**Kick-off memo: CNC stone router**

The state purchasing agency for trade schools and municipal cemetery workshops is tendering CNC routers that carve lettering and reliefs in granite and marble. We will bid for 200 machines a year. Factory cost must stay under €11,000 each, without the control cabinet.

The machine must meet these points:

- Work area 1300 × 2500 mm, stone up to 200 mm thick.
- Travel at 20 m/min in both long directions.
- Cutting force of 400 N at the tool, at 20,000 rpm or more. Tools have 6 mm shanks and weigh up to 1 kg.
- Carved outlines true within 0.3 mm.
- 1000 kg of stone on the table. Slabs up to 500 kg are pushed in from a trolley at one end, without a hoist.
- The users' clamps fit 10 mm T-slots to DIN 650.
- Floor space 2.8 × 3.9 m at most, all travel included. Mass 2.2 t at most, for the schools' forklifts.
- Supply 380 V three-phase, 6.5 kW. Electrical equipment to IEC 60204-1.
- Tank pumps give water at 2 bar. Waste leaves through a hose of 60 mm bore.
- Eight hours of wet work a day. Abrasive slurry must stay off guides and drives.
- Nothing may sink onto the stone when power fails.
- Daily oiling from one point, with no cover removed.

The cabinet and the water tanks stand separately on the left, and all lines arrive there.

We have sheet, welding, machining, gear-cutting and coating shops, and regular suppliers of castings, extrusions, mouldings, rubber, electronics and motion parts. Our longest milling machine takes work 3 m long and 0.6 m wide.

## Design

**1. Load cases first**

Three cases size the machine: 400 N at the tool tip in any direction, 1000 kg on the table, and a 500 kg slab coming over one end. I take 1 m/s² as a useful acceleration. The moving masses are estimates: gantry 293 kg, carriage 54 kg, slide with spindle 35 kg.

**2. The stone stands still and the gantry moves**

A moving table 2970 mm long with 2500 mm of travel sweeps 5.5 m, and the floor allows 3.9 m. It would also have to accelerate a tonne of stone. So the bed is fixed and the gantry runs along it.

**3. Rails above the water**

Rails beside the deck would sit in the splash and need tall uprights. I put them on high side beams, with their seats 342 mm above the deck. The beam's centre is then only 230 mm above those seats. The price is that stone enters from the front or by hoist, never from the side.

**4. A light bed that our mill cannot take**

A cast table of 3.0 × 1.6 m, 40 mm thick, weighs 3.0 × 1.6 × 0.04 × 7200 = 1.4 t by itself. That leaves too little of the 2.2 t. The bed is therefore welded from S235 tube: side beams 180 × 200 × 6, six legs, seven cross members and eight levelling feet.

If a short, heavy block rests on two cross members at mid-span, each bends under 4905 × 1670 / 4 = 2.05 kN m. With rounded corners and the vent hole taken off, 43,800 mm³ remain, so that is 47 MPa.

The bed is 3350 × 2030 mm, too wide for our mill. Machining it outside would eat into the cost. Instead each Y rail and its rack share one flat bar, 140 mm wide and 2980 mm long. It is milled loose, levelled on epoxy and screwed down.

**5. A tank under a table that comes apart**

The trough is 2 mm stainless 304, falling 1 in 100 to a 60 mm drain tail at the rear. A lift-out strainer guards the drain. Four folded stainless bearers run lengthwise, so nothing dams the slurry.

On the bearers lie painted 8 mm steel plates, grooved PVC boards and four extruded 6063 tracks with the 10 mm T-slots. Tracks and boards are 23 mm thick: at 20 mm the slots would be only 14 mm deep, and DIN 650 asks for at least 17 mm. Stainless screws every 150 mm hold the stack. The middle two holes of each track are round and the rest are slots, because hole errors add up over 2850 mm.

**6. Getting a slab in**

Six acetal rollers stand on the bed's front member, and the slab rolls in over them with the gantry parked at the rear. On a sill high enough to close the trough, their tops would be 87 mm above the deck. The slab would then have to be let down with a bar, and a bar under 500 kg can crush a hand. So the front member is only 140 mm high, and the rollers' tops are 2 mm above the deck, enough for the slab's edge to clear the boards. The trough's own front wall closes it, 4 mm below the deck; how much splash leaves over it is to be tested. At a friction of about 0.3 the slab still drags on the boards with 0.3 × 4905 = 1.5 kN, so a hand winch at the rear must help to draw it in. Its place has to be worked out: the crank needs room to swing above the rear sill, and the strap must clear the trough's rear wall.

**7. A beam that resists twist**

At its lowest the tip is 609 mm below the beam's centre, so 400 N twists the beam with 244 N m. A 150 × 300 × 8 tube turns 0.02 mrad at mid-span, or 0.013 mm at the bit. A 100 × 200 × 5 tube would give 0.07 mm. Its rail and rack pads are milled after welding, which this length allows.

**8. Racks for the long axes**

A 25 mm ball screw 2.7 m long must stay below about 450 rpm, or it may whip. Even with a 25 mm lead that is 11 m/min, about half the target. Y therefore uses helical racks and a pinion that moves 100 mm a turn, and X shares the design.

Cost rules out servos. A stepper of 8.5 N m holding torque gives about 4 N m running. Through a 4:1 belt at 90%, on a radius of 15.9 mm, that is 4 × 4 × 0.9 / 0.0159 = 900 N. At 20 m/min it turns at 800 rpm.

| Axis | Needed | Available |
|---|---|---|
| X | 400 cut + 89 inertia + 50 friction = 540 N | 900 N |
| Y, busier side, head at end of X | 327 cut + 73 + 146 inertia + 50 friction = 600 N | 900 N |
| Z, upward | 400 cut + 343 weight + 35 inertia = 780 N | 4000 N |

One reducer design serves all three rack drives. Its pinion overhangs two 6004 bearings. The tooth force puts 900 / cos 21° × 45 / 25 = 1.7 kN on the lower one. With tooth thrust and belt pull I reckon with 2.2 kN, against a dynamic rating of about 9.4 kN. Each Y side has its own home switch, so homing squares the gantry.

The gantry runs on size 25 profile rails with blocks 350 mm apart. I expect at most about 2 kN on a block, far below its rating.

**9. A Z axis that stays up**

A 25 × 5 ball screw hangs in two angular contact bearings. It could run back under the slide's 343 N, so the motor has a spring-applied brake. Its 4 N m holds 4 × 2π / 0.005 = 5.0 kN. The brake acts through the belt, so a broken belt would let the slide fall. It must sit on the ball screw itself, under a higher head roof, and a switch on the belt must drop it if the belt breaks during work.

Carriage and slide are milled 6061. Two ribs 50 mm deep on the slide's back run in a channel of the carriage, which stiffens the slide without moving the bit forward.

**10. Spindle**

Water is already at the machine, so I buy a water-cooled spindle: 5.5 kW, 24,000 rpm, ER25 collet. It gives 2.2 N m, which is 400 N on a tool of 11 mm diameter. At 85% efficiency the spindle alone would draw 5.5 / 0.85 = 6.5 kW, the whole supply. Four steppers at 4 N m and 800 rpm take 4 × 335 W = 1.3 kW, and I reckon with 0.2 kW for their heat and 0.1 kW for the controls. The inverter is therefore set to draw at most 4.8 kW, which makes 6.4 kW in all. That leaves 4.8 × 0.85 = 4.1 kW at the tool, so at full speed 400 N holds only up to 8 mm diameter: 400 × 0.004 × 2513 = 4.0 kW.

**11. Keeping slurry out**

Pleated bellows cover the X and Y guides. The longest Y bellows must open to 2672 mm, and its 44 folds reach 2728 mm. On X, the bellows fold to 122 mm where 123 mm remain as the buffer is met. That is tight: a hard run into the buffer will pinch them. They must have 35 folds, which close to 113 mm and still open to 1478 mm, where 1443 are needed. The Z guides and screw have no bellows. The slide, the head cover and the wipers on blocks and nut must keep the splash off them. With the slide low, the cover's window stands open for 225 mm above it. The raised slide passes the window's top by 55 mm, so the bellows that must close that gap has to hang outside the cover, from the roof's edge.

**12. Lines**

Everything enters at a connector box on the middle left leg. Eleven lines pass through the Y drag chain and eight go on through the X chain, both bending at R100. Dividers separate hoses from cables. A conduit leads from the head to the slide. Bed, gantry, carriage and slide each have an earth stud. A hand pump on the head oils all guide blocks and the ball nut.

**Making, at 200 a year**

- Bed, beam and uprights: sawn tube and laser-cut plate, welded and painted. 
- Covers, trough, trays and brackets: laser-cut and folded sheet.
- Carriage, slide, Z bearing seats and reducer housings: milled 6061.
- Pinion shafts: 42CrMo4, turned and hobbed, teeth induction hardened, journals ground.
- Rollers, pins, cartridges and spacers: turned.
- Tracks: sawn from an extrusion, then drilled and slotted.
- Bought: guides, racks, ball screw, motors, belts, spindle, bellows, chains, switches and oil parts.

**Assembly and service**

1. Weld the bed with its trough and bearers, paint the mild steel, level on the feet.
2. Lay plates, tracks and boards; fit the rollers, and shim their forks where the welded bed leaves the tops less than 2 mm above the deck.
3. Bed the Y pads on epoxy; fit rails, racks and blocks.
4. Set the uprights, rest the beam between them, shim, bolt, square and dowel.
5. Fit X guides, carriage and reducers; jack screws set the mesh.
6. Build the Z axis, clamp the spindle and square it to the table.
7. Run the lines, then fit covers, bellows and caps.

The gantry covers lift off without unwiring. The plates lift out with their boards once the tracks are off; the larger weighs about 280 kg with its boards, so that needs a hoist.

**Check against the brief**

- Work area: travel covers 1300 × 2500 mm, but a clear run over all of it is missed. At the right end of X, with the slide low, as for a thin slab, the conduit touches the gantry cover and must yield; to be tested. It must be led over the head's front instead, clear of the window's bellows; its bend there is to be tested over the whole Z travel.
- Stone 200 mm thick: met; a bit 48 mm below the nut clears 243 mm.
- 20 m/min and 400 N: drive forces suffice at the worst head position; motor torque at 800 rpm to be tested. Under the inverter's cap the spindle holds 400 N at 20,000 rpm only up to 2 × 4080 / (400 × 2094) = 0.0097 m, so it is missed with tools wider than 9.7 mm. A 6 mm shank 48 mm below the nut sees 400 × 48 / 21.2 = 906 MPa, reversed at every turn, so full force needs short, hardened tools, their free length still to be worked out for fatigue, and a curtain of heavy strips round the bit in case one snaps; a stiff guard would strike the clamps. How the curtain hangs clear of the nozzles has to be worked out.
- Tool speed: met, 24,000 rpm. Shank: met, 6 mm. Tool of 1 kg: missed at full speed, to be tested slower. On a shank of 400 / 1.1 = 364 N/mm it whirls at √364,000 = 603 rad/s, or 5800 rpm, and may fly off. The controller therefore takes each tool's mass and the free length of its shank, and holds it to 60% of its whirling speed: with 48 mm free, 3450 rpm at 1 kg, full speed up to 20 g. A longer shank whirls sooner. A tool with no mass entered counts as 1 kg, and one with no length entered must not start. More speed needs thicker shanks, which only the buyer can allow.
- Outlines within 0.3 mm: missed at 400 N. I estimate 2500 N/mm for the machine, so 0.16 mm, plus 0.1 mm of tooth play, and a 6 mm steel shank 48 mm long bends 1.1 mm by itself. Every outline therefore needs a finishing cut: up to 40 N should give 40 / 2500 + 0.1 + 40 / 364 = 0.23 mm; to be tested. Rack errors, straightness and heat come on top: 2500 mm of steel grows 0.03 mm a kelvin, so the controller needs a correction, yet to be worked out.
- 1000 kg on the table: met, 47 MPa in the cross members and 3 × 47 = 141 MPa at the vent hole's edge, where S235 yields at 235.
- Slab loading without a hoist: missed in part; the slab comes in at the deck's height and needs no bar, but the way over the boards needs a winch. If only two rollers bear the slab, their pins see 2453 × 6.1 / 95 = 158 MPa; 304 yields at about 205, so test them with knocks.
- T-slots: met as drawn, 10 mm wide and 17 mm deep, with 17 × 8 mm for the bolt's head. DIN 650 allows no less depth and no higher room, so the extrusion needs one-sided tolerances, which aren't set yet.
- Floor: met, 2461 × 3450 mm. Mass: about 1.83 t by estimate; weigh the first machine. The bed stands 40 mm off the floor, too low for most forks; how they get under it must be settled.
- 380 V: met. 6.5 kW: missed at full spindle power; not shown with the inverter's cap, as 4.8 + 1.6 = 6.4 kW is an estimate; to be measured, and the cap lowered if it is over. IEC 60204-1: to be tested.
- Water at 2 bar: flow to be tested. Drain hose: met, its tail is 60 mm across.
- Slurry exclusion: missed at the Z guides while the window stands open; how its bellows hang and fold has to be worked out. The rest is to be tested, the X bellows first.
- Eight hours a day: the pinion bearings last (9.4 / 2.2)³ = 78 million turns, or 6500 hours at full force and speed. The motors' heat under closed covers isn't shown; test it over a whole shift.
- No sinking at power loss: met while the Z belt is whole, missed if it breaks; the brake's seat on the screw has to be worked out.
- One-point oiling: met for guides and ball nut; missed for the racks, which are greased by hand. Each rack needs an oiling felt fed by the same pump. The gantry's distributor has one free outlet for two Y racks, so their feed has to be worked out.
- Cost: not costed; that must be done, against €11,000, before we bid. Tube bed, loose-milled pads, steppers without encoders and one common reducer serve it.

One more duty falls to the controller and one to the operator. Z reaches 37 mm below the deck with that bit, so it must limit long tools. There is also no lower Z switch, only a rubber stop. The coolant nozzles must be swung to the bit by hand before the head uses its full X travel. Left out, they strike the right side beam, so their swivel needs a switch.

**Open points**

The model that follows has none of these changes yet.

All hold up release: winch, Z brake, belt switch, bit guard, conduit, window, rack oiling, X bellows, outline correction, fork access, nozzle switch, free length of shanks, T-slot tolerances.

design.py (build123d, millimetres) builds the pieces and their assembly, and ends with product, the parts list, where each made piece names the folder of its shop programs. Its other words: bodies: what moves as one, the first standing still; joins: how the copies of a body hold; joints: a tree, each at 0 in the pose drawn; after: joints that move first; holds_by: the pair that keeps a setting, or hand, or load; stops: copies that meet at the end of a range; couples: gears, screws, belts and cables; cables: drawn only; order: each copy with the way it comes from, and how far; show: about six seconds of the product at work; prop: only held or worked on; slings: cloth or cord fast to two bodies; carries: the load of its use; yearly: how many are made in a year; spec: the ratings, loads, sizes and flows of such a product; drives: what moves each axis; tools: tool points with their payload; unit: two parts of one bought reducer or screw. Part 1 of 5:

FILE: design.py
"""Three-axis stone router of the 1325 class: low welded bed with a water trough, moving gantry, one water-cooled spindle."""
import math
from collections import defaultdict
from functools import cache
from typing import NamedTuple

from build123d import *


# Working travel, and where the axes stand; each axis can run OVERRUN further at both ends before it meets a buffer
X_TRAVEL, Y_TRAVEL, Z_TRAVEL, OVERRUN = 1300, 2500, 280, 10
HEAD_X, Y_HOME, Z_LOW = -347, -50, -42
X_RANGE = (-X_TRAVEL / 2 - OVERRUN - HEAD_X, X_TRAVEL / 2 + OVERRUN - HEAD_X)
Y_RANGE = (Y_HOME - OVERRUN, Y_HOME + Y_TRAVEL + OVERRUN)
Z_RANGE = (Z_LOW - OVERRUN, Z_LOW + Z_TRAVEL + OVERRUN)

# Sheet and plate
THIN, SHEET, BRACKET, STOUT, HEAVY, PLATE = 1.5, 2, 3, 4, 5, 20

# Bed; tubes are (width, height, wall)
BED_L, BED_IN, BED_Z, SIDE_TOP = 3350, 835, 40, 585
SIDE_TUBE, LEG_TUBE, END_TUBE, SILL_TUBE = (180, 200, 6), (180, 180, 6), (100, 140, 5), (100, 50, 5)
LOWER_TUBE, CROSS_TUBE, REAR_TUBE = (100, 140, 5), (80, 100, 5), (100, 80, 5)
CLOSER_T, SOLE_T, BOSS_W, VENT_D = 8, 15, 60, 6
CROSS_COUNT, CROSS_PITCH = 7, 460
FOOT_D, FOOT_PAD, FOOT_H, MID_FOOT_X = 80, 12, 90, -275
SIDE_X, BED_OUT = BED_IN + SIDE_TUBE[0] / 2, BED_IN + SIDE_TUBE[0]
SIDE_Z = SIDE_TOP - SIDE_TUBE[1]
LEG_H = SIDE_Z - BED_Z - SOLE_T
LEG_YS = (LEG_TUBE[1] / 2, BED_L / 2, BED_L - LEG_TUBE[1] / 2)
LOWER_L = LEG_YS[1] - LEG_YS[0] - LEG_TUBE[1]
END_TOP, SILL_TOP = BED_Z + END_TUBE[1], 270  # the rear sill passes over the drain
FRONT_PLATE, FRONT_PLATE_AT = (425, 110), (-215, 110)

# Trough and table
TROUGH_Z, TROUGH_FLOOR, TROUGH_KNEE, TROUGH_H = 160, 778, 198, 308
TROUGH_L, FALL = 1047, 1 / 100  # three lengths, falling to the drain at the rear
WALL_W, FRONT_WALL_H, WALL_LIP = 1660, 73, 20
WALL_DROP, REAR_WALL_H, WALL_NOTCH = 10, 150, (3, 8)
DRAIN_D, DRAIN_BORE, DRAIN_L, DRAIN_GROOVE, DRAIN_GROOVE_ZS = 60, 50, 150, (3, 1), (116, 126, 136)  # tail for a 60 mm hose
DRAIN_Z = SHEET + DRAIN_BORE / 2
STRAINER, STRAINER_HOOK, STRAINER_GRIP, STRAINER_SLOT, STRAINER_SLOTS = (130, 60, 170), 14, (70, 24), (6, 54), 9
TABLE_W, TABLE_L, TABLE_Y = 1570, 2970, 1615
BACKING_Z, BACKING_T, BACKING_HOLE_D, BACKING_LUG_D, BEARER_W, BEARER_BEND = 222, 8, 8, 24, 80, 7
DECK_Z, DECK_T = BACKING_Z + BACKING_T, 23
TABLE_TOP = DECK_Z + DECK_T
TRACK_W, TRACK_PITCH, TRACK_SCREWS, TRACK_SCREW_PITCH = 36, 486, 20, 150
TRACK_XS = [(k - 1.5) * TRACK_PITCH for k in range(4)]
SLOT_W, SLOT_LIP, SLOT_ROOM, SLOT_FLOOR = 10, 9, 17, 6
BOARD_W, SEAM_AT, SEAM = TRACK_PITCH - TRACK_W, 266, 2
EDGE_W = TABLE_W / 2 - 1.5 * TRACK_PITCH - TRACK_W / 2
GROOVE_R, GROOVE_DEPTH, GROOVE_PITCH, GROOVES = 8, 0.6, 30, 98
CROSS_YS = [TABLE_Y + (k - CROSS_COUNT // 2) * CROSS_PITCH for k in range(CROSS_COUNT)]
SLAB, SLAB_AT = (185, 325, 30), (-226, 347)
STRAP_W, STRAP_T, STRAP_HEEL, STRAP_TAIL, STRAP_TOE, STRAP_TIP, STRAP_OFF = 30, 12, 30, 42, 32, 10, 12
STRAP_SLOT, TEE_BOLT_L, HEEL_SCREW_L, HEEL_PAD, FLANGE_NUT = (26, 10), 100, 80, (30, 6), (13, 12, 18, 3.5)  # for stone 10 to 65 thick

# Loading rollers
ROLLERS, ROLLER_PITCH, ROLLER_Y, ROLLER_H = 6, 236, 45, 50  # their tops are 2 above the deck
ROLLER_D, ROLLER_W, ROLLER_ROUND, ROLLER_BORE, ROLLER_HUB = 50, 28, 5, 10, (22, 39)
FORK_W, FORK_L, FORK_CROWN, FORK_SHOULDER, FORK_SCREWS, FORK_CORNER_HOLES = 48, 74, 26, 20, 42, (25, 60)
PIN_D, PIN_HEAD, PIN_L, CLIP_PLAY, CLIP_GROOVE = 9.9, (14, 3), FORK_W + 5, 0.5, (8, 1.1)  # groove for an E-clip to DIN 6799

# End caps of the side beams
CAP_X, CAP_W, CAP_Z, CAP_H, CAP_DEPTH, CAP_CHAMFER = 954, 218, 380, 327, 50, 14
CAP_SCREW_Y, CAP_SCREW_ZS = -19, (105, 190)
CAP_BRACKET_DEPTH, CAP_BRACKET_SCREWS = 33, (70, 120)
RATING_PLATE, RATING_AT, RATING_RIVETS = (92, 56, 1), (38, 183), (80, 44)


class Guide(NamedTuple):
    """A profile rail with its block, to ISO 12090."""
    rail_w: float
    rail_h: float
    screw: int
    seat: float
    height: float
    block_w: float
    block_l: float
    body_l: float
    lift: float
    pattern: tuple
    thread: float


GUIDE_25 = Guide(23, 22, 6, 9, 40, 48, 84, 58, 5.5, (35, 35), 8)
GUIDE_20 = Guide(20, 17.5, 5, 8.5, 30, 44, 77.5, 50.5, 4.6, (36, 32), 6)
RAIL_PITCH = 60
PAD_T, LAND_H, Z_LAND_H = 10, 4, 3  # rails and racks are pushed against the milled edge of a land
DOWEL, DOWEL_SEAT, DOWEL_GRIP, REAM_STOCK, REAM_ROOM = (8, 20), 12, 0.02, 0.2, 1
HOLE_RUN = 2  # of a slotted hole for a dowel or screw, from centre to centre

# Helical racks and pinions, 100 mm a turn
MODULE, PINION_TEETH, TOOTH_PITCH, PRESSURE, BACKLASH = 1.5, 20, 5, 20, 0.1
HELIX = math.degrees(math.acos(math.pi * MODULE / TOOTH_PITCH))
PINION_R = PINION_TEETH * TOOTH_PITCH / (2 * math.pi)
X_RACK_L, Y_RACK_L, RACK_W, RACK_H, RACK_HOLE_Y, RACK_SCREW_PITCH = 1400, 2600, 20, 20, 10, 125

# Stepper motors, NEMA 34
MOTOR_W, MOTOR_L, MOTOR_FLANGE, MOTOR_BOLTS, MOTOR_PILOT = 86, 118, 10, 69.6, (73, 1.6)
MOTOR_SHAFT, MOTOR_KEY, MOTOR_CORE, BRAKE = (14, 32), (5, 16), (50, 76), (80, 45)
SOCKET_D, SOCKET_L, MOTOR_SOCKET_Z, BRAKE_SOCKET_Z, PLUG_D, PLUG_L, PLUG_GAP = 20, 10, -100, -140, 23, 40, 4

# Belts and pulleys, HTD 5M
BELT_PITCH, BELT_W, BELT_BACK, BELT_CORD, BELT_TOOTH_D = 5, 15, 1.7, 0.57, 2.9
PULLEY_TEETH, WHEEL_TEETH, TOOTH_GAP_D, TOOTH_GAP_IN, TOOTH_FLARE, TOOTH_TIP_R = 20, 80, 3.3, 0.55, 6, 0.45
PULLEY_R, WHEEL_R = (n * BELT_PITCH / (2 * math.pi) - BELT_CORD for n in (PULLEY_TEETH, WHEEL_TEETH))
PULLEY_W, PULLEY_FLANGE, PULLEY_Z = 21, (36, 1), 12
REDUCER_CENTRES, Z_CENTRES = 101, 112.5  # belts 475-5M and 325-5M

# Belt reducer; its origin is the pinion's axis on the face that carries it
HOUSING_HALF, HOUSING_END, HOUSING_H, HOUSING_FLOOR, HOUSING_CORNER, HOUSING_ROUND = 73, 153, 42, 14, 42, 6
WHEEL_ROOM, PULLEY_ROOM, HOUSING_BOLT_IN, ADJUST = 67, 24, 12, 4
MOTOR_PLATE_T, LID_SCREW_XS, LID_SCREW_Y = 6, (45, 100), 62
BEARING_6004, BEARING_6003, BEARING_6903 = (20, 27, 42, 12), (17, 22.8, 35, 10), (17, 21.2, 30, 7)  # bore, between the rings, outside, width
CARTRIDGE_D, CARTRIDGE_L, CARTRIDGE_PILOT, CARTRIDGE_LIP, CARTRIDGE_MOUTH, CARTRIDGE_PCD, CARTRIDGE_WAY = 65, 40, 3, 3, 37, 54, 72
SPACER_D, SPACER_L = 25, CARTRIDGE_L - CARTRIDGE_LIP - 2 * BEARING_6004[3]
JOURNAL_Z = CARTRIDGE_PILOT - CARTRIDGE_L + CARTRIDGE_LIP
NIP = 0.3  # left open under a housing or cap, so that its screws clamp the outer rings
PINION_Z, PINION_W, MESH_Z, PINION_FILLET = -57, 20, -49, 1
WHEEL_Z, WHEEL_W, WHEEL_KEY, WHEEL_WINDOWS = CARTRIDGE_PILOT + SPACER_L, 18, (6, 14), (6, 22, 76)
SHAFT_TOP, END_WASHER = WHEEL_Z + WHEEL_W - 0.5, (28, 6)
KEY_SEAT = {5: 3, 6: 3.5}  # depth in the shaft, DIN 6885
KEY_PLAY, SLIP = 0.3, 0.04

# Stops, and the switches that home the axes and trip at their ends
STOP_W, STOP_H, STOP_AXIS, STRIKER, Y_STRIKER = 30, 29, 17, (50, 30, 42), (50, 30, 32)
X_BUFFER, Y_BUFFER, Z_BUFFER, Z_PAD_T = (25, 20), (30, 25), (20, 15), 12
SWITCH, SWITCH_SCREWS, SENSE_GAP, SWITCH_DOG, TRIP = (36, 18, 18), (20, 10.5), 2, (40, 18, 15), 3

# Y axis
Y_RAIL_X, Y_RAIL_L, Y_RAIL_Y, Y_BLOCK_YS = 895, 2980, 1715, (340, 690)
Y_PITCH_X, Y_RACK_Y = 1024, 1800
Y_PAD_W, Y_PAD_SCREWS, Y_PAD_SCREW_PITCH, Y_PAD_SCREW_XS = 140, 15, 200, (920, 968)
Y_PINION_X, Y_PINION_Y, Y_STOP_X, Y_SWITCH_AT = Y_PITCH_X + PINION_R, 600, 945, (989, 540)
Y_SEAT = SIDE_TOP + PAD_T

# Gantry feet and covers
FOOT_IN, FOOT_NOSE, FOOT_Y, FOOT_L = 854, 1056, 475, 518
BLOCK_SEAT = (68, 1)  # milled under the foot plate after welding, square to the cheek
FOOT_Z = Y_SEAT + GUIDE_25.height - BLOCK_SEAT[1]
FOOT_TOP = FOOT_Z + PLATE
SKIRT_H, SKIRT_SCREW_PITCH = 57, 140
COVER_IN, COVER_OUT, COVER_LOW, STEP_TOP, COVER_TOP = 905, 1205, 613, 898, 1030
STEP_FRONT, COVER_FRONT, COVER_BACK, COVER_BEND = 290, 440, 705, 10
COVER_SCREW_PITCH, COVER_ROOM, COVER_SLOT = 150, 8, 46
GLAND_X, GLAND_Z, GLAND_PLATE_W, GLAND_PLATE_SCREWS = 1115, 770, 70, 24
CABLE_GLAND = (32, 36, 25, 30)  # thread, hexagon, bore and height
CHEEK_X, CHEEK_OUTLINE = 930, [(-200, 0), (117, 0), (117, 335), (-90, 335), (-200, 85)]
GUSSET, GUSSET_T, GUSSET_YS = (130, 170), 10, (393, 686)
JACK_GAP, JACK_Y, FOOT_CABLE_HOLE, FOOT_OIL_HOLE = 10, 560, (990, 360), (865, 690)

# Beam and X axis
BEAM_TUBE, BEAM_Y, BEAM_Z, FLANGE, FLANGE_BOLTS, DOWEL_PITCH = (150, 300, 8), 580, 825, (170, 320, 15), (90, 110), 110
SHIM_T, REST_W, REST_X = 2, 40, 880
BEAM_L = 2 * (CHEEK_X - SHIM_T - FLANGE[2])
BEAM_FRONT, BEAM_BACK, BEAM_TOP = BEAM_Y - BEAM_TUBE[0] / 2, BEAM_Y + BEAM_TUBE[0] / 2, BEAM_Z + BEAM_TUBE[1] / 2
RIB_X, RIB_T, RIB_WINDOW = 780, 6, (60, 180)
X_RAIL_L, X_RAIL_GAP, X_BLOCK_GAP, X_RAIL_PAD_W = 1580, 190, 132, 30
X_PITCH_Y, X_RACK_X, X_RACK_PAD, X_RACK_PAD_Y, X_STOP_Y, X_SWITCH_AT = 566, -40, (1500, 40), 583, 622, (45, 594)
X_PINION_X, X_PINION_Y = -38, X_PITCH_Y - PINION_R
X_SEAT = BEAM_FRONT - PAD_T
TRAY_L, DRIP_LIP, DRIP_BACK, DRIP_SCREW_Z, TRAY_SCREWS, TRAY_SCREW_PITCH = 1800, 12, 53, 44, 6, 330

# Bellows; folds are (number, depth)
CLOTH, FRAME_T, FRAME_NECK, FRAME_SCREW_IN = 2, 2, 2, 14
X_FOLDS, Y_FOLDS = (38, 25), (44, 35)
X_BELLOWS_W, X_BELLOWS_LEGS, X_BELLOWS_Y, X_BELLOWS_TOP = 236, (372, 72), 564, 1032
Y_BELLOWS_W, Y_BELLOWS_LEGS, Y_BELLOWS_TOP = 220, (312, 113), 702

# Head; x is measured from its middle
HEAD_W, HEAD_FRONT, HEAD_BACK, HEAD_LOW, HEAD_TOP, HEAD_SLOPE = 240, 360, 640, 675, 1416, (75, 105)
WINDOW_W, WINDOW_TOP, HEAD_SPLIT_Y = 196, 1265, 431
HEAD_LEG = 190  # the brake folds the cover no deeper, so the rest of each side is welded on
CARRIAGE_W, CARRIAGE_T, CARRIAGE_Z, CARRIAGE_H, CHANNEL = HEAD_W - 2 * SHEET, 43, 680, 665, (78, 28)
CARRIAGE_BACK = X_SEAT - GUIDE_25.height
CARRIAGE_Y, CARRIAGE_TOP = CARRIAGE_BACK - CARRIAGE_T, CARRIAGE_Z + CARRIAGE_H
SHELF_TOP = BEAM_TOP + FOOT_TOP - SIDE_TOP
SHELF_L, SHELF_BOLT_XS, SHELF_CABLE_HOLE, X_JACKS = HEAD_BACK - SHEET - CARRIAGE_BACK, (49, 87), (67, 12), (100, 8)
HEAD_SCREWS = [(423, 720), (423, 980), (435, 1130), (435, 1300)]
BELLOWS_PLATE_SCREWS = [(440, 700), (440, 860), (440, 1015)]
ROOF_BAR_W, ROOF_BAR_Y, ROOF_LUG_Z, ROOF_SCREWS = 20, 376, 1235, 210
GLAND_AT, CONDUIT_GLAND, CONDUIT_D = (30, 490), (40, 46, 34, 36), 38

# Z axis
Z_RAIL_L, Z_RAIL_Z, Z_RAIL_GAP, Z_BLOCK_ZS = 610, 1019, 132, (859, 1026)
Z_SEAT = CARRIAGE_Y + Z_LAND_H
SLIDE_W, SLIDE_Z, SLIDE_H = 192, 512, 570
SLIDE_RIB, SLIDE_RIB_PITCH = (15, 50, 507), 60  # two ribs on its back, which run in the carriage's channel
SLIDE_BACK = Z_SEAT - GUIDE_20.height
SLIDE_Y, SLIDE_TOP = SLIDE_BACK - PLATE, SLIDE_Z + SLIDE_H
SCREW_D, SCREW_LEAD, SCREW_Y = 25, 5, 410
NUT_D, NUT_L, NUT_FLANGE, NUT_FLATS, NUT_PCD = 40, 41, (62, 10), 48, 51  # ball nut to DIN 69051
NUT_BLOCK, NUT_TOP, NUT_BOLTS, NUT_DOWEL_Z = (72, 51, 50), 1070, (26, 1045), 1029
TAIL_BLOCK, TAIL_SEAT, TAIL_SHOULDER, TAIL_DRAIN, TAIL_BOLTS, TAIL_BOLT_Z = (42, 52, 60), 12, 20, 8, (26, 26), -37
TAIL_TOP = NUT_TOP - NUT_BLOCK[2] + Z_RANGE[0] - Z_PAD_T
TOP_T, TOP_FRONT, TOP_BOLT_XS, TOP_BOLT_Y, TOP_BUFFER_X, TOP_DOWEL_AT = 25, 364, (52, 104), 437, 85, (78, 425)
SEAT_LEDGE, SEAT_RELIEF = 3, 2
TOP_Z = CARRIAGE_TOP + TOP_T
BEARING_CAP, BEARING_CAP_LAND, BEARING_CAP_PCD, LOCKNUT, SCREW_SHOULDER = (58, 30, 5), 34, 46, (28, 8), 22
Z_MOTOR_X = -60
Z_MOTOR_Y = SCREW_Y + math.sqrt(Z_CENTRES**2 - Z_MOTOR_X**2)
Z_PLATE_OUTLINE = [(-50, -110), (26, -110), (26, -60), (50, -48), (50, 50), (-50, 50)]
Z_PLATE_SLOTS = [(-35, -95), (0, -95), (-18, -64)]
DOG, DOG_X, DOG_GAP = (18, 16, 56), -40, 3

# Spindle, clamp and coolant
SPINDLE_D, SPINDLE_Y, SPINDLE_TOP, SPINDLE_L, NOSE, SPINDLE_CORE = 125, 275, 672, 287, (100, 38), (56, 130)
ARBOR_D, ARBOR_L, COLLET, COLLET_NUT, TOOL = 32, 36, (25, 17, 29), (42, 22), (6, 80)  # ER25 to ISO 15488
NOSE_Z = SPINDLE_TOP - SPINDLE_L - NOSE[1]
ARBOR_Z, TOOL_Z = NOSE_Z - ARBOR_L, 258
SPINDLE_SEAM, SPINDLE_CAP_H, SPINDLE_CAP_PCD = 1, 16, 106
WATER_PORT_X, WATER_PORT_H, SPINDLE_SOCKET, SPINDLE_PLUG = 50, 26, (28, 16), (34, 58)
CLAMP_W, CLAMP_H, CLAMP_R, CLAMP_LUG, CLAMP_GAP, CLAMP_BLEND = 180, 100, 70, 18, 2, 7.5
CLAMP_SCREWS = (160, 60)
SADDLE_SCREWS = (120, 60)
VALVE, VALVE_AT, VALVE_BARB, COOLANT_BORE, G14 = (22, 22, 36), (81, 228, 558), 18, 6, 13.2
VALVE_BRACKET_W, VALVE_BRACKET_Z, VALVE_BRACKET_H = 46, 617, 88
LINE_BALL, LINE_NECK, LINE_STEP, LINE_FORK, NOZZLE_L = 17, 11, 14.5, (19, 13), 20
SWIVEL_D, SWIVEL_NECK, SWIVEL_SWING = 13, 9, 38
LINE_STEM = [(0, 0, -12), (7, 2, -29), (29, 7, -52), (91, 17, -95)]
LINE_BRANCHES = [[(124, 25, -87), (149, 29, -100), (162, 32, -122)], [(102, 22, -130), (117, 27, -163), (127, 31, -202)]]
OILER, OILER_Z, OILER_PITCH, OILER_SCREWS, OILER_NIPPLE, OIL_TUBE = (90, 16, 22), 979, 14, 78, 10, 4
OIL_HOLE_X, OIL_HOLE_ZS, NUT_OIL_HOLE = 83, (935, 968), (41, 930)
PUMP, PUMP_AT, PUMP_SCREWS = (70, 60, 120), (40, 1235), (84, 90)

# Drag chains, connector box and junction boards
CHAIN_H, CHAIN_R, CHAIN_PITCH, CHAIN_SIDE, CHAIN_BAR, CHAIN_END, CHAIN_EAR = 36, 100, 47, 9, (14, 4.5), 50, (16, 7)
BEND_LINKS, DIVIDER_T, HOSE_PLAY, CABLE_PLAY = 7, 1.5, 0.2, 0.1
Y_CHAIN_W, Y_CHAIN_X, Y_CHAIN_Y, Y_CHAIN_LINKS = 143, -1163, 364, (27, 7)
X_CHAIN_W, X_CHAIN_Y, X_CHAIN_LINKS = 121, 796, (4, 12)
X_CHAIN_X = HEAD_X + X_CHAIN_LINKS[1] * CHAIN_PITCH + CHAIN_END / 2
Y_TRAY, Y_TRAY_Y, Y_TRAY_Z, Y_TRAY_WELDS = (186, 1370, 35), 1012, 335, 70
ARM_T, ARM_ROOT, ARM_DEPTH, ARM_TIP, ARM_PITCH = 10, 160, 100, 20, 530
X_TRAY_Z, X_TRAY = 749, (225, 50)
Y_CHAIN_Z, X_CHAIN_Z = (z + SHEET + CHAIN_H / 2 + CHAIN_R for z in (Y_TRAY_Z, X_TRAY_Z))
CHAIN_TOP = CHAIN_R + CHAIN_H / 2
HANGER_Y, HANGER_TAB, HANGER_TAB_W, HANGER_TAB_X, HANGER_SCREWS = 672, 42, 110, 23, 80
X_HANGER_W, X_HANGER_TOP, X_HANGER_SCREW_XS = 150, 1160, (-85, -25, 25)
ENTRY, ENTRY_CUTOUT, ENTRY_SCREWS, ENTRY_PITCH = (147, 58, 17), (112, 36), (130, 32), (21, 19)  # cut-out and screws of connector size 24B
HEAD_ENTRY_X, HEAD_ENTRY_Z, BOX_ENTRY_AT = -42, 1128, (-113, 30)
BOX, BOX_Z, BOX_SCREWS, BOX_FRAME, BOX_RIM, GASKET_T, GASKET_GAP = (190, 160, 240), 175, (70, 180), (190, 270), 19, 2, 1.6
BOX_Y, BOX_SCREW_Y = 1722, -20
SIGNAL_SOCKET, POWER_SOCKET, SOCKET_ZS = (112, 36), (52, 36), (-70, 0)
UNION_Y, UNION_Z, UNION_PITCH, UNION_D = 120, -50, 45, 20
EARTH_STUD_H, SADDLE_EARTH_Y, BEAM_EARTH_AT, CARRIAGE_EARTH_AT = 16, 76, (-830, 880), (-60, 1150)
PCB, PCB_SCREWS, PILLAR_H = (90, 60, 1.6), (80, 50), 10
FOOT_PCB_AT, HEAD_PCB_AT = (-1130, 335), (58, 1285)

# What runs through the Y chain, side by side from the inside outward; the first eight go on through the X chain
LINES = {"coolant": 16, "water in": 8, "water out": 8, "spindle": 13, "x motor": 10, "z motor": 10, "head signals": 7, "earth": 4,
         "right y motor": 10, "left y motor": 10, "gantry signals": 7}
HOSES, BOX_WAYS = list(LINES)[:3], list(LINES)[3:][::-1]
DIVIDER_AFTER = ("coolant", "water out", "z motor", "earth")
HEAD_WAYS = ["z motor", "x motor", "head signals", "earth", "water out", "spindle", "water in", "coolant", "z oil", "x oil"]

# Metric screws: coarse pitch, clearance hole, counterbore, cap head, hexagon key
PITCH = {3: 0.5, 4: 0.7, 5: 0.8, 6: 1, 8: 1.25, 12: 1.75, 20: 2.5}
CLEARANCE = {3: 3.4, 4: 4.5, 5: 5.5, 6: 6.6, 8: 9, 12: 13.5, 20: 22}
COUNTERBORE = {3: 6, 5: 9.5, 6: 11, 8: 14}
CAP_HEAD = {3: 5.5, 4: 7, 5: 8.5, 6: 10, 8: 13, 12: 18}
HEX_KEY = {3: 2.5, 4: 3, 5: 4, 6: 5, 8: 6, 12: 10}
HEX_HEAD = {8: (13, 5.3)}
WASHER = {6: (6.4, 12, 1.6), 8: (8.4, 16, 1.6), 12: (13, 24, 2.5)}
SUNK_HEAD = 2.24

LEFT, RIGHT, FRONT, BACK, DOWN, UP = (-1, 0, 0), (1, 0, 0), (0, -1, 0), (0, 1, 0), (0, 0, -1), (0, 0, 1)
SIDES = (-1, 1)
STANDS, HANGS = (Align.CENTER, Align.CENTER, Align.MIN), (Align.CENTER, Align.CENTER, Align.MAX)


# ---------------------------------------------------------------- features that many pieces share
class Holes(NamedTuple):
    """Like holes: their mouths, the way in, diameter and depth. Slots also have a run, from centre to centre."""
    at: list
    way: tuple
    d: float
    depth: float
    kind: str = "drill"
    blind: bool = False
    seat: tuple = ()
    sink: float = 0
    run: tuple = ()


def clear(m, at, way, depth, seat=0, sunk=False):
    """Clearance holes for screws of size m, plain, counterbored to the depth seat, or countersunk."""
    return Holes(at, way, CLEARANCE[m], depth, seat=(COUNTERBORE[m], seat) if seat else (), sink=SUNK_HEAD * m * sunk)


def tapped(m, at, way, depth, blind=False):
    return Holes(at, way, m, depth, "tap", blind)


def dowel_seats(at, way):
    """Reamed holes that dowels are pressed into."""
    return Holes(at, way, DOWEL[0] - DOWEL_GRIP, DOWEL_SEAT, "ream", True)


def dowel_holes(at, way, through=0):
    """Reamed holes, H7, that slip over the dowels' ends."""
    return Holes(at, way, DOWEL[0], through or DOWEL[1] - DOWEL_SEAT + 1, "ream", not through)


def slotted(holes, keep, play=0):
    """A row of holes as two tables: those at keep stay round, and the others are slots along the row, wider by play."""
    run = (Vector(holes.at[-1]) - Vector(holes.at[0])).normalized() * HOLE_RUN
    return [holes._replace(at=keep), holes._replace(at=[p for p in holes.at if p not in keep], d=holes.d + play, kind="slot", run=tuple(run))]


def hole_and_slot(pair):
    """The reamed hole locates on one dowel; the other only stops the piece turning, in a slot whose width is finished within 0.02."""
    return slotted(pair, pair.at[:1], SLIP)


def long_row(holes):
    """The middle two screws fix a long piece lengthwise; the others stand in slots."""
    middle = len(holes.at) // 2
    return slotted(holes, holes.at[middle - 1:middle + 1])


def cut_slots(slots):
    """Cuts slots, with their seats, in the piece being built."""
    for width, depth in filter(None, (slots.seat, (slots.d, slots.depth))):
        with BuildSketch(*[Plane(p, x_dir=slots.run, z_dir=slots.way) for p in slots.at]) as mouths:
            SlotCenterToCenter(Vector(slots.run).length, width)
        extrude(mouths.sketch, depth, mode=Mode.SUBTRACT)


def drill(*tables):
    """Cuts holes in the piece being built. Under a blind thread or reamed hole the core hole goes deeper, and ends in the drill's point."""
    for h in tables:
        if h.kind == "slot":
            cut_slots(h)
            continue
        r = h.d / 2
        mouth, foot = [(r, 0)], [(r, h.depth), (0, h.depth)]
        if h.seat:
            mouth = [(h.seat[0] / 2, 0), (h.seat[0] / 2, h.seat[1]), (r, h.seat[1])]
        if h.sink:
            mouth = [(h.sink / 2, 0), (r, h.sink / 2 - r)]
        if h.blind:
            core, deep = (r - REAM_STOCK / 2, h.depth + REAM_ROOM) if h.kind == "ream" else (r - PITCH[h.d] / 2, h.depth + 3 * PITCH[h.d])
            foot = [(r, h.depth), (core, h.depth), (core, deep), (0, deep + core / math.tan(math.radians(59)))]
        cutter = Solid.revolve(Face(Wire.make_polygon([(x, 0, z) for x, z in [(0, 0), *mouth, *foot]])), 360, Axis.Z)
        with Locations(*[Plane(p, z_dir=h.way).location for p in h.at]):
            add(cutter, mode=Mode.SUBTRACT)


def row(count, pitch, middle=0):
    return [middle + (k - (count - 1) / 2) * pitch for k in range(count)]


def grid(xs, ys, zs):
    return [(x, y, z) for x in xs for y in ys for z in zs]


def both(*offsets):
    return [side * offset for side in SIDES for offset in offsets]


def polar(r, angle):
    return r * math.cos(math.radians(angle)), r * math.sin(math.radians(angle))


def ring(count, d, z, start=45):
    return [(*polar(d / 2, start + 360 * k / count), z) for k in range(count)]


def span(x0, x1, y0, y1, mode=Mode.ADD):
    """A rectangle between limits, in the sketch being drawn."""
    with Locations(((x0 + x1) / 2, (y0 + y1) / 2)):
        Rectangle(abs(x1 - x0), abs(y1 - y0), mode=mode)


def outline(*corners, mode=Mode.ADD):
    """A polygon through the corners, in the sketch being drawn."""
    area = sum(a[0] * b[1] - a[1] * b[0] for a, b in zip(corners, corners[1:] + corners[:1]))
    Polygon(*(corners if area > 0 else corners[::-1]), align=None, mode=mode)


def tube_section(tube, plane):
    w, h, wall = tube
    with BuildSketch(plane) as section:
        RectangleRounded(w, h, 2 * wall)
        RectangleRounded(w - 2 * wall, h - 2 * wall, wall, mode=Mode.SUBTRACT)
    return section.sketch


def far_face(t, corners):
    """The corners of a sheet's other face, which lies t to the left."""
    ways = [(Vector(b) - Vector(a)).normalized() for a, b in zip(corners, corners[1:])]
    lefts = [Vector(-w.Y, w.X) for w in (ways[0], *ways, ways[-1])]
    return [tuple(Vector(p) + (a + b) * (t / (1 + a.dot(b))))[:2] for p, a, b in zip(corners, lefts, lefts[1:])]


def folded(plane, t, *corners, r=None):
    """The section of a folded sheet: one face runs through the corners, the metal lies to its left, the inside radius is r, or t."""
    back, r = far_face(t, corners), r or t
    with BuildSketch(plane) as section:
        outline(*corners, *back[::-1])
        for before, corner, after, twin in zip(corners, corners[1:], corners[2:], back[1:]):
            turns_left = (Vector(corner) - Vector(before)).cross(Vector(after) - Vector(corner)).Z > 0
            inside, outside = (twin, corner) if turns_left else (corner, twin)
            fillet(section.vertices().sort_by_distance((*inside, 0))[0], r)
            fillet(section.vertices().sort_by_distance((*outside, 0))[0], r + t)
    return section.sketch


def mirrored(tables):
    """The holes of a piece's left-hand twin."""
    return [h._replace(at=[(-x, y, z) for x, y, z in h.at], way=(-h.way[0], *h.way[1:])) for h in tables]


# ---------------------------------------------------------------- where each copy stands, and what it moves with
PLACES, PLACE_OF, BODY_OF = defaultdict(list), {}, {}


def place(piece, body, *places):
    """Enters copies of a piece, and gives their names."""
    names = []
    for at in places:
        PLACES[piece].append(at)
        names.append(f"{piece}-{len(PLACES[piece])}")
        PLACE_OF[names[-1]], BODY_OF[names[-1]] = at, body
    return names


def every(piece):
    return [f"{piece}-{k + 1}" for k in range(len(PLACES[piece]))]


def point(copy, *at):
    """A point of a copy, in the machine's frame."""
    return (PLACE_OF[copy] * Pos(*at)).position


def heading(copy, way):
    return tuple(round(v, 6) + 0.0 for v in point(copy, *way) - point(copy, 0, 0, 0))


def spotted(copies, holes, base):
    """Where the holes of the copies come out on the base copy, in the base's own coordinates."""
    ends = [point(copy, *(Vector(p) + Vector(holes.way) * holes.depth)) for copy in copies for p in holes.at]
    return [tuple(round(v, 4) + 0.0 for v in (PLACE_OF[base].inverse() * Pos(end)).position) for end in ends]


def frame(at, x, z):
    return Plane(at, x_dir=x, z_dir=z).location


HEAD, FLIP = Pos(HEAD_X, 0, 0), Rot(180, 0, 0)
ENDS = (Location(), Pos(0, BED_L, 0) * Rot(0, 0, 180))
TROUGH = Pos(0, BED_L / 2, TROUGH_Z) * Rot(-math.degrees(math.atan(FALL)), 0, 0)

# Bed
soles = place("Leg sole", "bed", *[Pos(x, y, BED_Z) for x in both(SIDE_X) for y in LEG_YS])
legs = [place("Box leg" if sole == soles[1] else "Leg", "bed", PLACE_OF[sole] * Pos(0, 0, SOLE_T))[0] for sole in soles]
lower_rails = place("Lower rail", "bed", *[Pos(x, (LEG_YS[1] + y) / 2, BED_Z + LOWER_TUBE[1] / 2) for x in both(BED_IN + LOWER_TUBE[0] / 2) for y in LEG_YS[::2]])
end_members = [place(name, "bed", end * Pos(0, tube[0] / 2, BED_Z + tube[1] / 2))[0] for name, tube, end in zip(("End member", "Rear member"), (END_TUBE, REAR_TUBE), ENDS)]
bosses = place("Foot boss", "bed", *[end * Pos(MID_FOOT_X, END_TUBE[0] / 2, BED_Z - SOLE_T) for end in ENDS])
place("Rear sill", "bed", ENDS[1] * Pos(0, SILL_TUBE[0] / 2, SILL_TOP - SILL_TUBE[1] / 2))
cross_members = place("Cross member", "bed", *[TROUGH * Pos(0, y - BED_L / 2, -CROSS_TUBE[1] / 2) for y in CROSS_YS])
side_beams = place("Side beam", "bed", *[frame((s * SIDE_X, BED_L / 2, SIDE_Z + SIDE_TUBE[1] / 2), (s, 0, 0), UP) for s in SIDES])
closers = place("Beam closer", "bed", *[Pos(0, y, 0) * at for at in PLACES["Side beam"] for y in both((BED_L - CLOSER_T) / 2)])
arms = place("Tray arm", "bed", *[Pos(-BED_OUT, y, SIDE_Z) for y in row(3, ARM_PITCH, Y_TRAY_Y)])
feet = place("Levelling foot", "bed", *[Pos(at.position.X, at.position.Y, 0) for at in PLACES["Leg sole"] + PLACES["Foot boss"]])
foot_nuts = place("Thin nut M20", "bed", *[at * FLIP for at in PLACES["Leg sole"] + PLACES["Foot boss"]])
place("Front plate", "bed", frame((FRONT_PLATE_AT[0], 0, FRONT_PLATE_AT[1]), RIGHT, FRONT))
cap_brackets = place("Cap bracket", "bed", *[end * Pos(x, 0, CAP_Z) for end in ENDS for x in both(CAP_X)])
caps = [place("Rating cap" if bracket == cap_brackets[1] else "End cap", "bed", PLACE_OF[bracket])[0] for bracket in cap_brackets]
place("Rating plate", "bed", PLACE_OF[caps[1]] * frame((RATING_AT[0], -CAP_DEPTH, RATING_AT[1]), RIGHT, FRONT))

# Trough, table and rollers
troughs = place("Trough", "bed", *[TROUGH * Pos(0, y, 0) for y in row(3, TROUGH_L)])
trough_walls = [place(name, "bed", TROUGH * Pos(0, y, 0))[0] for name, y in zip(("Front trough wall", "Rear trough wall"), both(1.5 * TROUGH_L))]
place("Drain socket", "bed", PLACE_OF[trough_walls[1]] * frame((0, SHEET, DRAIN_Z), RIGHT, BACK))
place("Strainer", "bed", PLACE_OF[trough_walls[1]] * Pos(0, 0, SHEET))
bearers = place("Bearer", "bed", *[Pos(x, TABLE_Y, BACKING_Z) for x in TRACK_XS])
backings = [place(name, "bed", Pos(0, TABLE_Y, BACKING_Z))[0] for name in ("Backing plate", "Narrow backing plate")]
tracks = place("Slot track", "bed", *[Pos(x, TABLE_Y, DECK_Z) for x in TRACK_XS])
boards = place("Deck board", "bed", *[Pos(x, TABLE_Y, DECK_Z) for x in (-TRACK_PITCH, 0)])
boards += place("Middle deck board", "bed", Pos(TRACK_PITCH - (BOARD_W - SEAM_AT) / 2, TABLE_Y, DECK_Z))
boards += place("Narrow deck board", "bed", Pos(TRACK_PITCH + (SEAM_AT + SEAM) / 2, TABLE_Y, DECK_Z))
boards += place("Edge strip", "bed", *[Pos(x, TABLE_Y, DECK_Z) for x in both((TABLE_W - EDGE_W) / 2)])
place("Slab", "bed", Pos(*SLAB_AT, TABLE_TOP))
CLAMPS = [Pos(-TRACK_PITCH / 2, SLAB_AT[1] + s * (SLAB[1] / 2 + STRAP_OFF), TABLE_TOP) * Rot(0, 0, 90 + 90 * s) for s in SIDES]
straps = place("Work strap", "bed", *[at * Pos(0, 0, SLAB[2]) for at in CLAMPS])
tee_bolts = place("Tee bolt", "bed", *[at * Pos(0, 0, -SLOT_LIP) for at in CLAMPS])
heel_screws = place("Heel screw", "bed", *[at * Pos(0, -STRAP_HEEL, 0) for at in CLAMPS])
flange_nuts = place("Flange nut", "bed", *[at * Pos(0, 0, SLAB[2] + STRAP_T) for at in CLAMPS])
forks = place("Roller fork", "bed", *[Pos(x, ROLLER_Y, END_TOP) for x in row(ROLLERS, ROLLER_PITCH)])
AXLES = [at * frame((0, 0, ROLLER_H), DOWN, RIGHT) for at in PLACES["Roller fork"]]
rollers = [place("Roller", f"roller {k + 1}", at)[0] for k, at in enumerate(AXLES)]
roller_pins = place("Roller pin", "bed", *[at * Pos(0, 0, -FORK_W / 2) for at in AXLES])
clips = place("Retaining clip", "bed", *[at * Pos(0, 0, FORK_W / 2 + CLIP_PLAY + 0.05) for at in AXLES])

# Y axis
y_rails = place("Y rail", "bed", *[frame((x, Y_RAIL_Y, Y_SEAT), BACK, UP) for x in both(Y_RAIL_X)])
y_rail_pads = [place(name, "bed", at)[0] for name, at in zip(("Left Y rail pad", "Right Y rail pad"), PLACES["Y rail"])]
y_racks = place("Y rack", "bed", *[frame((s * Y_PITCH_X, Y_RACK_Y, Y_SEAT), (0, s, 0), UP) for s in SIDES])
X_STOP_OFF, Y_STOP_OFF = (striker[0] / 2 + buffer[1] + STOP_W / 2 for striker, buffer in ((STRIKER, X_BUFFER), (Y_STRIKER, Y_BUFFER)))
DOG_OFF = TRIP - OVERRUN + SWITCH_DOG[0] / 2
y_stops = place("Stop block", "bed", *[frame((x, FOOT_Y + end + s * Y_STOP_OFF, Y_SEAT + LAND_H), (0, -s, 0), UP) for x in both(Y_STOP_X) for s, end in zip(SIDES, Y_RANGE)])
y_dogs = place("Switch dog", "bed", *[frame((x, Y_SWITCH_AT[1] + end + s * DOG_OFF, Y_SEAT + LAND_H), BACK, UP) for x in both(Y_SWITCH_AT[0]) for s, end in zip(SIDES, Y_RANGE)])
y_blocks = place("Y block", "gantry", *[frame((x, y, Y_SEAT), BACK, UP) for x in both(Y_RAIL_X) for y in Y_BLOCK_YS])

# Gantry
foot_plates = [place(name, "gantry", Pos(x, FOOT_Y, FOOT_Z))[0] for name, x in zip(("Left foot plate", "Right foot plate"), both(FOOT_IN))]
cheeks = place("Cheek", "gantry", *[Pos(x, BEAM_Y, FOOT_TOP) for x in both(CHEEK_X + PLATE / 2)])
gussets = place("Gusset", "gantry", *[frame((s * (CHEEK_X + PLATE), y, FOOT_TOP), (s, 0, 0), UP) for s in SIDES for y in GUSSET_YS])
jack_blocks = place("Stop block", "gantry", *[frame((s * (Y_PINION_X + HOUSING_HALF + JACK_GAP + STOP_W / 2), JACK_Y, FOOT_TOP), (s, 0, 0), UP) for s in SIDES])
beam_rests = place("Beam rest", "gantry", *[Pos(x, BEAM_Y, FOOT_TOP) for x in both(REST_X)])
strikers = place("Y striker", "gantry", *[frame((x, FOOT_Y, FOOT_Z), BACK, DOWN) for x in both(Y_STOP_X)])
switches = place("Home switch", "gantry", *[frame((x, Y_SWITCH_AT[1], FOOT_Z), FRONT, DOWN) for x in both(Y_SWITCH_AT[0])])
skirts = place("Skirt", "gantry", *[frame((s * FOOT_IN, FOOT_Y, FOOT_TOP), (0, -s, 0), (-s, 0, 0)) for s in SIDES])
place("Beam", "gantry", Pos(0, BEAM_Y, BEAM_Z))
ribs = place("Beam rib", "gantry", *[Pos(x, BEAM_Y, BEAM_Z) for x in both(RIB_X)])
flanges = place("Beam flange", "gantry", *[frame((s * (CHEEK_X - SHIM_T), BEAM_Y, BEAM_Z), (s, 0, 0), UP) for s in SIDES])
shims = place("Beam shim", "gantry", *PLACES["Beam flange"])
dowels = place("Dowel", "gantry", *[at * frame((-FLANGE[2], 0, z), BACK, RIGHT) for at in PLACES["Beam flange"] for z in row(2, DOWEL_PITCH)])
x_rail_pads = place("X rail pad", "gantry", *[frame((0, X_SEAT, z), RIGHT, FRONT) for z in row(2, X_RAIL_GAP, BEAM_Z)])
x_rails = place("X rail", "gantry", *PLACES["X rail pad"])
place("X rack pad", "gantry", Pos(0, X_RACK_PAD_Y, BEAM_TOP + PAD_T))
place("X rack", "gantry", Pos(X_RACK_X, X_PITCH_Y, BEAM_TOP + PAD_T))
x_stops = place("Stop block", "gantry", *[frame((HEAD_X + end + s * X_STOP_OFF, X_STOP_Y, BEAM_TOP), (-s, 0, 0), UP) for s, end in zip(SIDES, X_RANGE)])
x_dogs = place("Switch dog", "gantry", *[HEAD * Pos(X_SWITCH_AT[0] + end + s * DOG_OFF, X_SWITCH_AT[1], BEAM_TOP + PAD_T + LAND_H) for s, end in zip(SIDES, X_RANGE)])
buffers = [place("Buffer" if stop in y_stops else "X buffer", BODY_OF[stop], PLACE_OF[stop] * frame((STOP_W / 2, 0, STOP_AXIS), UP, RIGHT))[0] for stop in y_stops + x_stops]
place("Drip tray", "gantry", Pos(0, BEAM_FRONT, FOOT_TOP))
covers = [place(name, "gantry", Pos(x, COVER_BACK, FOOT_TOP))[0] for name, x in zip(("Left cover", "Right cover"), both(COVER_IN))]
inner_walls = place("Inner cover wall", "gantry", *[Pos(x, COVER_BACK, FOOT_TOP) for x in both(COVER_IN + STOUT / 2)])
outer_walls = place("Outer cover wall", "gantry", *[Pos(x, COVER_BACK, FOOT_TOP) for x in both(COVER_OUT - SHEET / 2)])
gland_plates = place("Gland plate", "gantry", *[frame((x, COVER_BACK - COVER_ROOM, GLAND_Z), LEFT, BACK) for x in both(GLAND_X)])
glands = place("Cable gland", "gantry", *[at * Pos(0, 0, STOUT) for at in PLACES["Gland plate"]])
gland_nuts = place("Cable gland nut", "gantry", *[at * FLIP for at in PLACES["Gland plate"]])

# Carriage and slide
x_blocks = place("X block", "carriage", *[HEAD * at * Pos(x, 0, 0) for at in PLACES["X rail"] for x in row(2, X_BLOCK_GAP)])
place("Carriage plate", "carriage", HEAD * Pos(0, CARRIAGE_Y, CARRIAGE_Z))
place("Shelf", "carriage", HEAD * Pos(0, CARRIAGE_BACK, SHELF_TOP))
strikers += place("Striker", "carriage", HEAD * frame((0, X_STOP_Y, SHELF_TOP - PLATE), RIGHT, DOWN))
switches += place("Home switch", "carriage", HEAD * frame((*X_SWITCH_AT, SHELF_TOP - PLATE), RIGHT, DOWN))
switches += place("Z home switch", "carriage", HEAD * frame((DOG_X - DOG[0] / 2 - SENSE_GAP - SWITCH[1] / 2, SLIDE_Y + PLATE / 2, TOP_Z), LEFT, UP))
z_rails = place("Z rail", "carriage", *[HEAD * frame((x, Z_SEAT, Z_RAIL_Z), UP, FRONT) for x in row(2, Z_RAIL_GAP)])
z_blocks = place("Z block", "slide", *[HEAD * frame((x, Z_SEAT, z), UP, FRONT) for x in row(2, Z_RAIL_GAP) for z in Z_BLOCK_ZS])
SCREW_AXIS = HEAD * Pos(0, SCREW_Y, 0)
place("Tail block", "carriage", SCREW_AXIS * Pos(0, 0, TAIL_TOP))
place("Top plate", "carriage", SCREW_AXIS * Pos(0, 0, TOP_Z))
place("Bearing cap", "carriage", SCREW_AXIS * Pos(0, 0, TOP_Z))
place("Z stop pad", "carriage", SCREW_AXIS * Pos(0, 0, TAIL_TOP))
z_buffers = place("Z buffer", "carriage", *[HEAD * Pos(x, SLIDE_Y + PLATE / 2, CARRIAGE_TOP) * FLIP for x in both(TOP_BUFFER_X)])
Z_BELT_TURN = Rot(0, 0, math.degrees(math.atan2(Z_MOTOR_Y - SCREW_Y, Z_MOTOR_X)))
place("Ball screw", "z screw", SCREW_AXIS * Pos(0, 0, TOP_Z) * Z_BELT_TURN)
place("Locknut", "z screw", SCREW_AXIS * Pos(0, 0, TOP_Z))
for part, body in (("inner", "z screw"), ("outer", "carriage")):
    place(f"Thrust bearing {part}", body, *[SCREW_AXIS * Pos(0, 0, TOP_Z - k * BEARING_6003[3]) for k in (2, 1)])
    place(f"Tail bearing {part}", body, SCREW_AXIS * Pos(0, 0, TAIL_TOP - TAIL_SEAT))
place("Ball nut", "slide", SCREW_AXIS * Pos(0, 0, NUT_TOP))
place("Nut housing", "slide", SCREW_AXIS * Pos(0, 0, NUT_TOP))
place("Slide plate", "slide", HEAD * Pos(0, SLIDE_Y, SLIDE_Z))
place("Home dog", "slide", HEAD * Pos(DOG_X, SLIDE_Y + PLATE / 2, SLIDE_TOP))
place("Head cover", "carriage", HEAD * Pos(0, HEAD_FRONT, HEAD_TOP))
head_sides = place("Head side", "carriage", *[HEAD * Pos(x, HEAD_FRONT, HEAD_TOP) for x in both((HEAD_W - SHEET) / 2)])
place("Roof bar", "carriage", HEAD * Pos(0, ROOF_BAR_Y, HEAD_TOP - SHEET))
roof_lugs = place("Roof lug", "carriage", *[HEAD * frame((x, HEAD_BACK - SHEET, ROOF_LUG_Z), RIGHT, BACK) for x in row(2, ROOF_SCREWS)])
place("Head roof", "carriage", HEAD * Pos(0, HEAD_FRONT, HEAD_TOP))
place("Conduit gland", "carriage", HEAD * Pos(*GLAND_AT, HEAD_TOP))
place("Gland nut", "carriage", HEAD * Pos(*GLAND_AT, HEAD_TOP - SHEET) * FLIP)
place("Oil pump", "carriage", HEAD * Pos(PUMP_AT[0], HEAD_BACK, PUMP_AT[1]))
oilers = place("Oil distributor", "slide", HEAD * Pos(0, SLIDE_Y, OILER_Z))
oilers += place("Oil distributor", "carriage", HEAD * frame((0, CARRIAGE_BACK, BEAM_Z), RIGHT, DOWN))
oilers += place("Oil distributor", "gantry", frame((0, BEAM_BACK, X_CHAIN_Z + OILER[2]), LEFT, UP))

# Spindle and coolant
SPINDLE_AXIS = HEAD * Pos(0, SPINDLE_Y, 0)
place("Clamp saddle", "slide", SPINDLE_AXIS * Pos(0, 0, SLIDE_Z))
place("Clamp cap", "slide", SPINDLE_AXIS * Pos(0, 0, SLIDE_Z))
place("Spindle body", "slide", SPINDLE_AXIS * Pos(0, 0, SPINDLE_TOP))
place("Spindle plug", "slide", SPINDLE_AXIS * Pos(0, 0, SPINDLE_TOP + PLUG_GAP))
for name in ("Spindle rotor", "Collet", "Collet nut"):
    place(name, "spindle", SPINDLE_AXIS * Pos(0, 0, ARBOR_Z))
place("Carving bit", "spindle", SPINDLE_AXIS * Pos(0, 0, TOOL_Z))
place("Valve bracket", "slide", HEAD * Pos(SLIDE_W / 2, SLIDE_Y, VALVE_BRACKET_Z))
place("Coolant valve", "slide", HEAD * Pos(*VALVE_AT))
place("Coolant nipple", "slide", HEAD * Pos(*VALVE_AT))
place("Coolant line", "nozzles", HEAD * Pos(*VALVE_AT))

# The three reducers: name, the link that carries it, its place
REDUCERS = [("left y", "gantry", frame((-Y_PINION_X, Y_PINION_Y, FOOT_TOP), FRONT, UP)),
            ("right y", "gantry", frame((Y_PINION_X, Y_PINION_Y, FOOT_TOP), FRONT, UP)),
            ("x", "carriage", HEAD * Pos(X_PINION_X, X_PINION_Y, SHELF_TOP))]

for name, link, at in REDUCERS:
    shaft, seats = f"{name} pinion", [at * Pos(0, 0, z) for z in (JOURNAL_Z, CARTRIDGE_PILOT - BEARING_6004[3])]
    place("Reducer housing", link, at)
    place("Bearing cartridge", link, at * Pos(0, 0, CARTRIDGE_PILOT))
    place("Pinion shaft", shaft, at)
    place("Pinion bearing inner", shaft, *seats)
    place("Pinion bearing outer", link, *seats)
    place("Inner spacer", shaft, *[seat * Pos(0, 0, BEARING_6004[3]) for seat in seats])
    place("Outer spacer", link, seats[0] * Pos(0, 0, BEARING_6004[3]))
    place("Wheel key", shaft, at * frame((BEARING_6004[0] / 2 - KEY_SEAT[WHEEL_KEY[0]], 0, WHEEL_Z + WHEEL_W / 2), UP, RIGHT))
    place("Belt wheel", shaft, at * Pos(0, 0, WHEEL_Z))
    place("End washer", shaft, at * Pos(0, 0, WHEEL_Z + WHEEL_W))
    place("Reducer belt", link, at * Pos(0, 0, WHEEL_Z + WHEEL_W / 2))
    place("Reducer lid", link, at * Pos(0, 0, HOUSING_H))
    place("Stepper stator", link, at * Pos(REDUCER_CENTRES, 0, HOUSING_H + MOTOR_PLATE_T) * FLIP)
    place("Stepper rotor", f"{name} rotor", PLACES["Stepper stator"][-1])
Z_MOTOR = HEAD * Pos(Z_MOTOR_X, Z_MOTOR_Y, TOP_Z)
place("Z motor plate", "carriage", Z_MOTOR)
motors = every("Stepper stator") + place("Brake stepper stator", "carriage", Z_MOTOR * Rot(0, 0, -90))
rotors = every("Stepper rotor") + place("Brake stepper rotor", "z rotor", Z_MOTOR * Z_BELT_TURN)
place("Z belt", "carriage", PLACE_OF["Ball screw-1"] * Pos(0, 0, PULLEY_Z + PULLEY_W / 2))
for shaft in rotors + ["Ball screw-1"]:
    at = PLACE_OF[shaft] * Pos(0, 0, PULLEY_Z + PULLEY_W / 2)
    place("Pulley", BODY_OF[shaft], at)
    place("Pulley key", BODY_OF[shaft], at * frame((MOTOR_SHAFT[0] / 2 - KEY_SEAT[MOTOR_KEY[0]], 0, 0), UP, RIGHT))
    place("Set screw", BODY_OF[shaft], at * frame((-MOTOR_SHAFT[0] / 2 - 6, 0, 0), UP, LEFT))
plugs = [place(name, BODY_OF[motor], PLACE_OF[motor] * frame((-MOTOR_W / 2 - PLUG_GAP, 0, z), UP, LEFT))[0]
         for name, motor, z in [("Motor plug", motor, MOTOR_SOCKET_Z) for motor in motors] + [("Brake plug", motors[3], BRAKE_SOCKET_Z)]]
# Jack screws push each reducer toward its rack; their tips bear on the housing
jack_nuts = place("Nut M8", "gantry", *[PLACE_OF[block] * frame((STOP_W / 2, 0, STOP_AXIS), UP, RIGHT) for block in jack_blocks])
jack_nuts += place("Nut M8", "carriage", *[HEAD * frame((x, CARRIAGE_Y, SHELF_TOP + X_JACKS[1]), UP, FRONT) for x in both(X_JACKS[0])])
jacks = place("Hex screw M8x50", "gantry", *[PLACE_OF[nut] * Pos(0, 0, 50 - STOP_W - JACK_GAP) for nut in jack_nuts[:2]])
jacks += place("Hex screw M8x80", "carriage", *[PLACE_OF[nut] * Pos(0, 0, 80 + CARRIAGE_Y + HOUSING_HALF - X_PINION_Y) for nut in jack_nuts[2:]])

# Bellows: each runs along its own y from the middle, with its long leg toward its own +x and its crest at z = 0
Y_PLATE_YS = row(2, FOOT_L + STOUT, FOOT_Y)
FRONT_BELLOWS_L, REAR_BELLOWS_L = Y_PLATE_YS[0] - STOUT / 2, BED_L - Y_PLATE_YS[1] - STOUT / 2
LEFT_BELLOWS_L, RIGHT_BELLOWS_L = (COVER_IN - CARRIAGE_W / 2 - STOUT - s * HEAD_X for s in SIDES)
y_plates = place("Y bellows plate", "gantry", *[frame((s * CAP_X, y, Y_BELLOWS_TOP), (s, 0, 0), UP) for s in SIDES for y in Y_PLATE_YS])
y_bellows = place("Front bellows", "gantry", *[frame((s * CAP_X, FRONT_BELLOWS_L / 2, Y_BELLOWS_TOP), (s, 0, 0), UP) for s in SIDES])
y_bellows += place("Rear bellows", "gantry", *[frame((s * CAP_X, BED_L - REAR_BELLOWS_L / 2, Y_BELLOWS_TOP), (s, 0, 0), UP) for s in SIDES])
x_plates = place("X bellows plate", "carriage", *[HEAD * frame((x, X_BELLOWS_Y, X_BELLOWS_TOP), FRONT, UP) for x in both((CARRIAGE_W + STOUT) / 2)])
x_bellows = place("Left bellows", "carriage", frame((LEFT_BELLOWS_L / 2 - COVER_IN, X_BELLOWS_Y, X_BELLOWS_TOP), FRONT, UP))
x_bellows += place("Right bellows", "carriage", frame((COVER_IN - RIGHT_BELLOWS_L / 2, X_BELLOWS_Y, X_BELLOWS_TOP), FRONT, UP))

# Drag chains: each has its origin at the middle of its bend, which points to its own +x
place("Y chain tray", "bed", Pos(Y_CHAIN_X, Y_TRAY_Y, Y_TRAY_Z))
place("Y chain lower run", "bed", frame((Y_CHAIN_X, Y_CHAIN_Y, Y_CHAIN_Z), FRONT, UP))
place("Y chain upper run", "gantry", *PLACES["Y chain lower run"])
place("Y chain hanger", "gantry", Pos(Y_CHAIN_X, HANGER_Y, FOOT_Z))
place("X chain tray", "gantry", Pos(0, BEAM_BACK, X_TRAY_Z))
place("X chain lower run", "gantry", Pos(X_CHAIN_X, X_CHAIN_Y, X_CHAIN_Z))
place("X chain upper run", "carriage", *PLACES["X chain lower run"])
place("X chain hanger", "carriage", HEAD * Pos(0, CARRIAGE_BACK + SHELF_L, SHELF_TOP))
place("Head entry", "carriage", HEAD * frame((HEAD_ENTRY_X, CARRIAGE_BACK + SHELF_L + HEAVY, HEAD_ENTRY_Z), RIGHT, BACK))

# Connector box on the middle left leg, and the junction boards
BOX_AT = Pos(-BED_OUT, BOX_Y, BOX_Z)
BOX_MOUTH = BOX_AT * frame((-BOX[0], 0, 0), FRONT, LEFT)
PANEL = BOX_MOUTH * Pos(0, 0, HEAVY + GASKET_GAP + STOUT)
place("Box body", "bed", BOX_AT)
box_sides = place("Box side", "bed", *[BOX_AT * Pos(-BOX[0] / 2, y, 0) for y in both((BOX[1] + SHEET) / 2)])
place("Box frame", "bed", BOX_MOUTH)
place("Box gasket", "bed", BOX_MOUTH * Pos(0, 0, HEAVY + (GASKET_GAP - GASKET_T) / 2))
place("Socket panel", "bed", PANEL)
place("Box entry", "bed", BOX_AT * Pos(*BOX_ENTRY_AT, BOX[2] / 2))
place("Earth stud", "bed", BOX_AT * frame((-SHEET, 0, 0), FRONT, LEFT))
place("Earth stud", "slide", SPINDLE_AXIS * Pos(0, SADDLE_EARTH_Y, SLIDE_Z + CLAMP_H))
place("Earth stud", "gantry", frame((BEAM_EARTH_AT[0], BEAM_BACK, BEAM_EARTH_AT[1]), RIGHT, BACK))
place("Earth stud", "carriage", HEAD * frame((CARRIAGE_EARTH_AT[0], CARRIAGE_BACK, CARRIAGE_EARTH_AT[1]), RIGHT, BACK))
bed_stud, slide_stud, gantry_stud, carriage_stud = every("Earth stud")
place("Signal socket", "bed", PANEL * Pos(0, SOCKET_ZS[0], 0))
place("Power socket", "bed", PANEL * Pos(0, SOCKET_ZS[1], 0))
unions = place("Water union", "bed", *[PANEL * Pos(-UNION_Y, z, 0) for z in row(3, UNION_PITCH, UNION_Z)])
union_nuts = place("Union nut", "bed", *[at * Pos(0, 0, -STOUT) * FLIP for at in PLACES["Water union"]])
pcbs = place("Junction board", "gantry", frame((*FOOT_PCB_AT, FOOT_TOP + PILLAR_H), LEFT, UP))
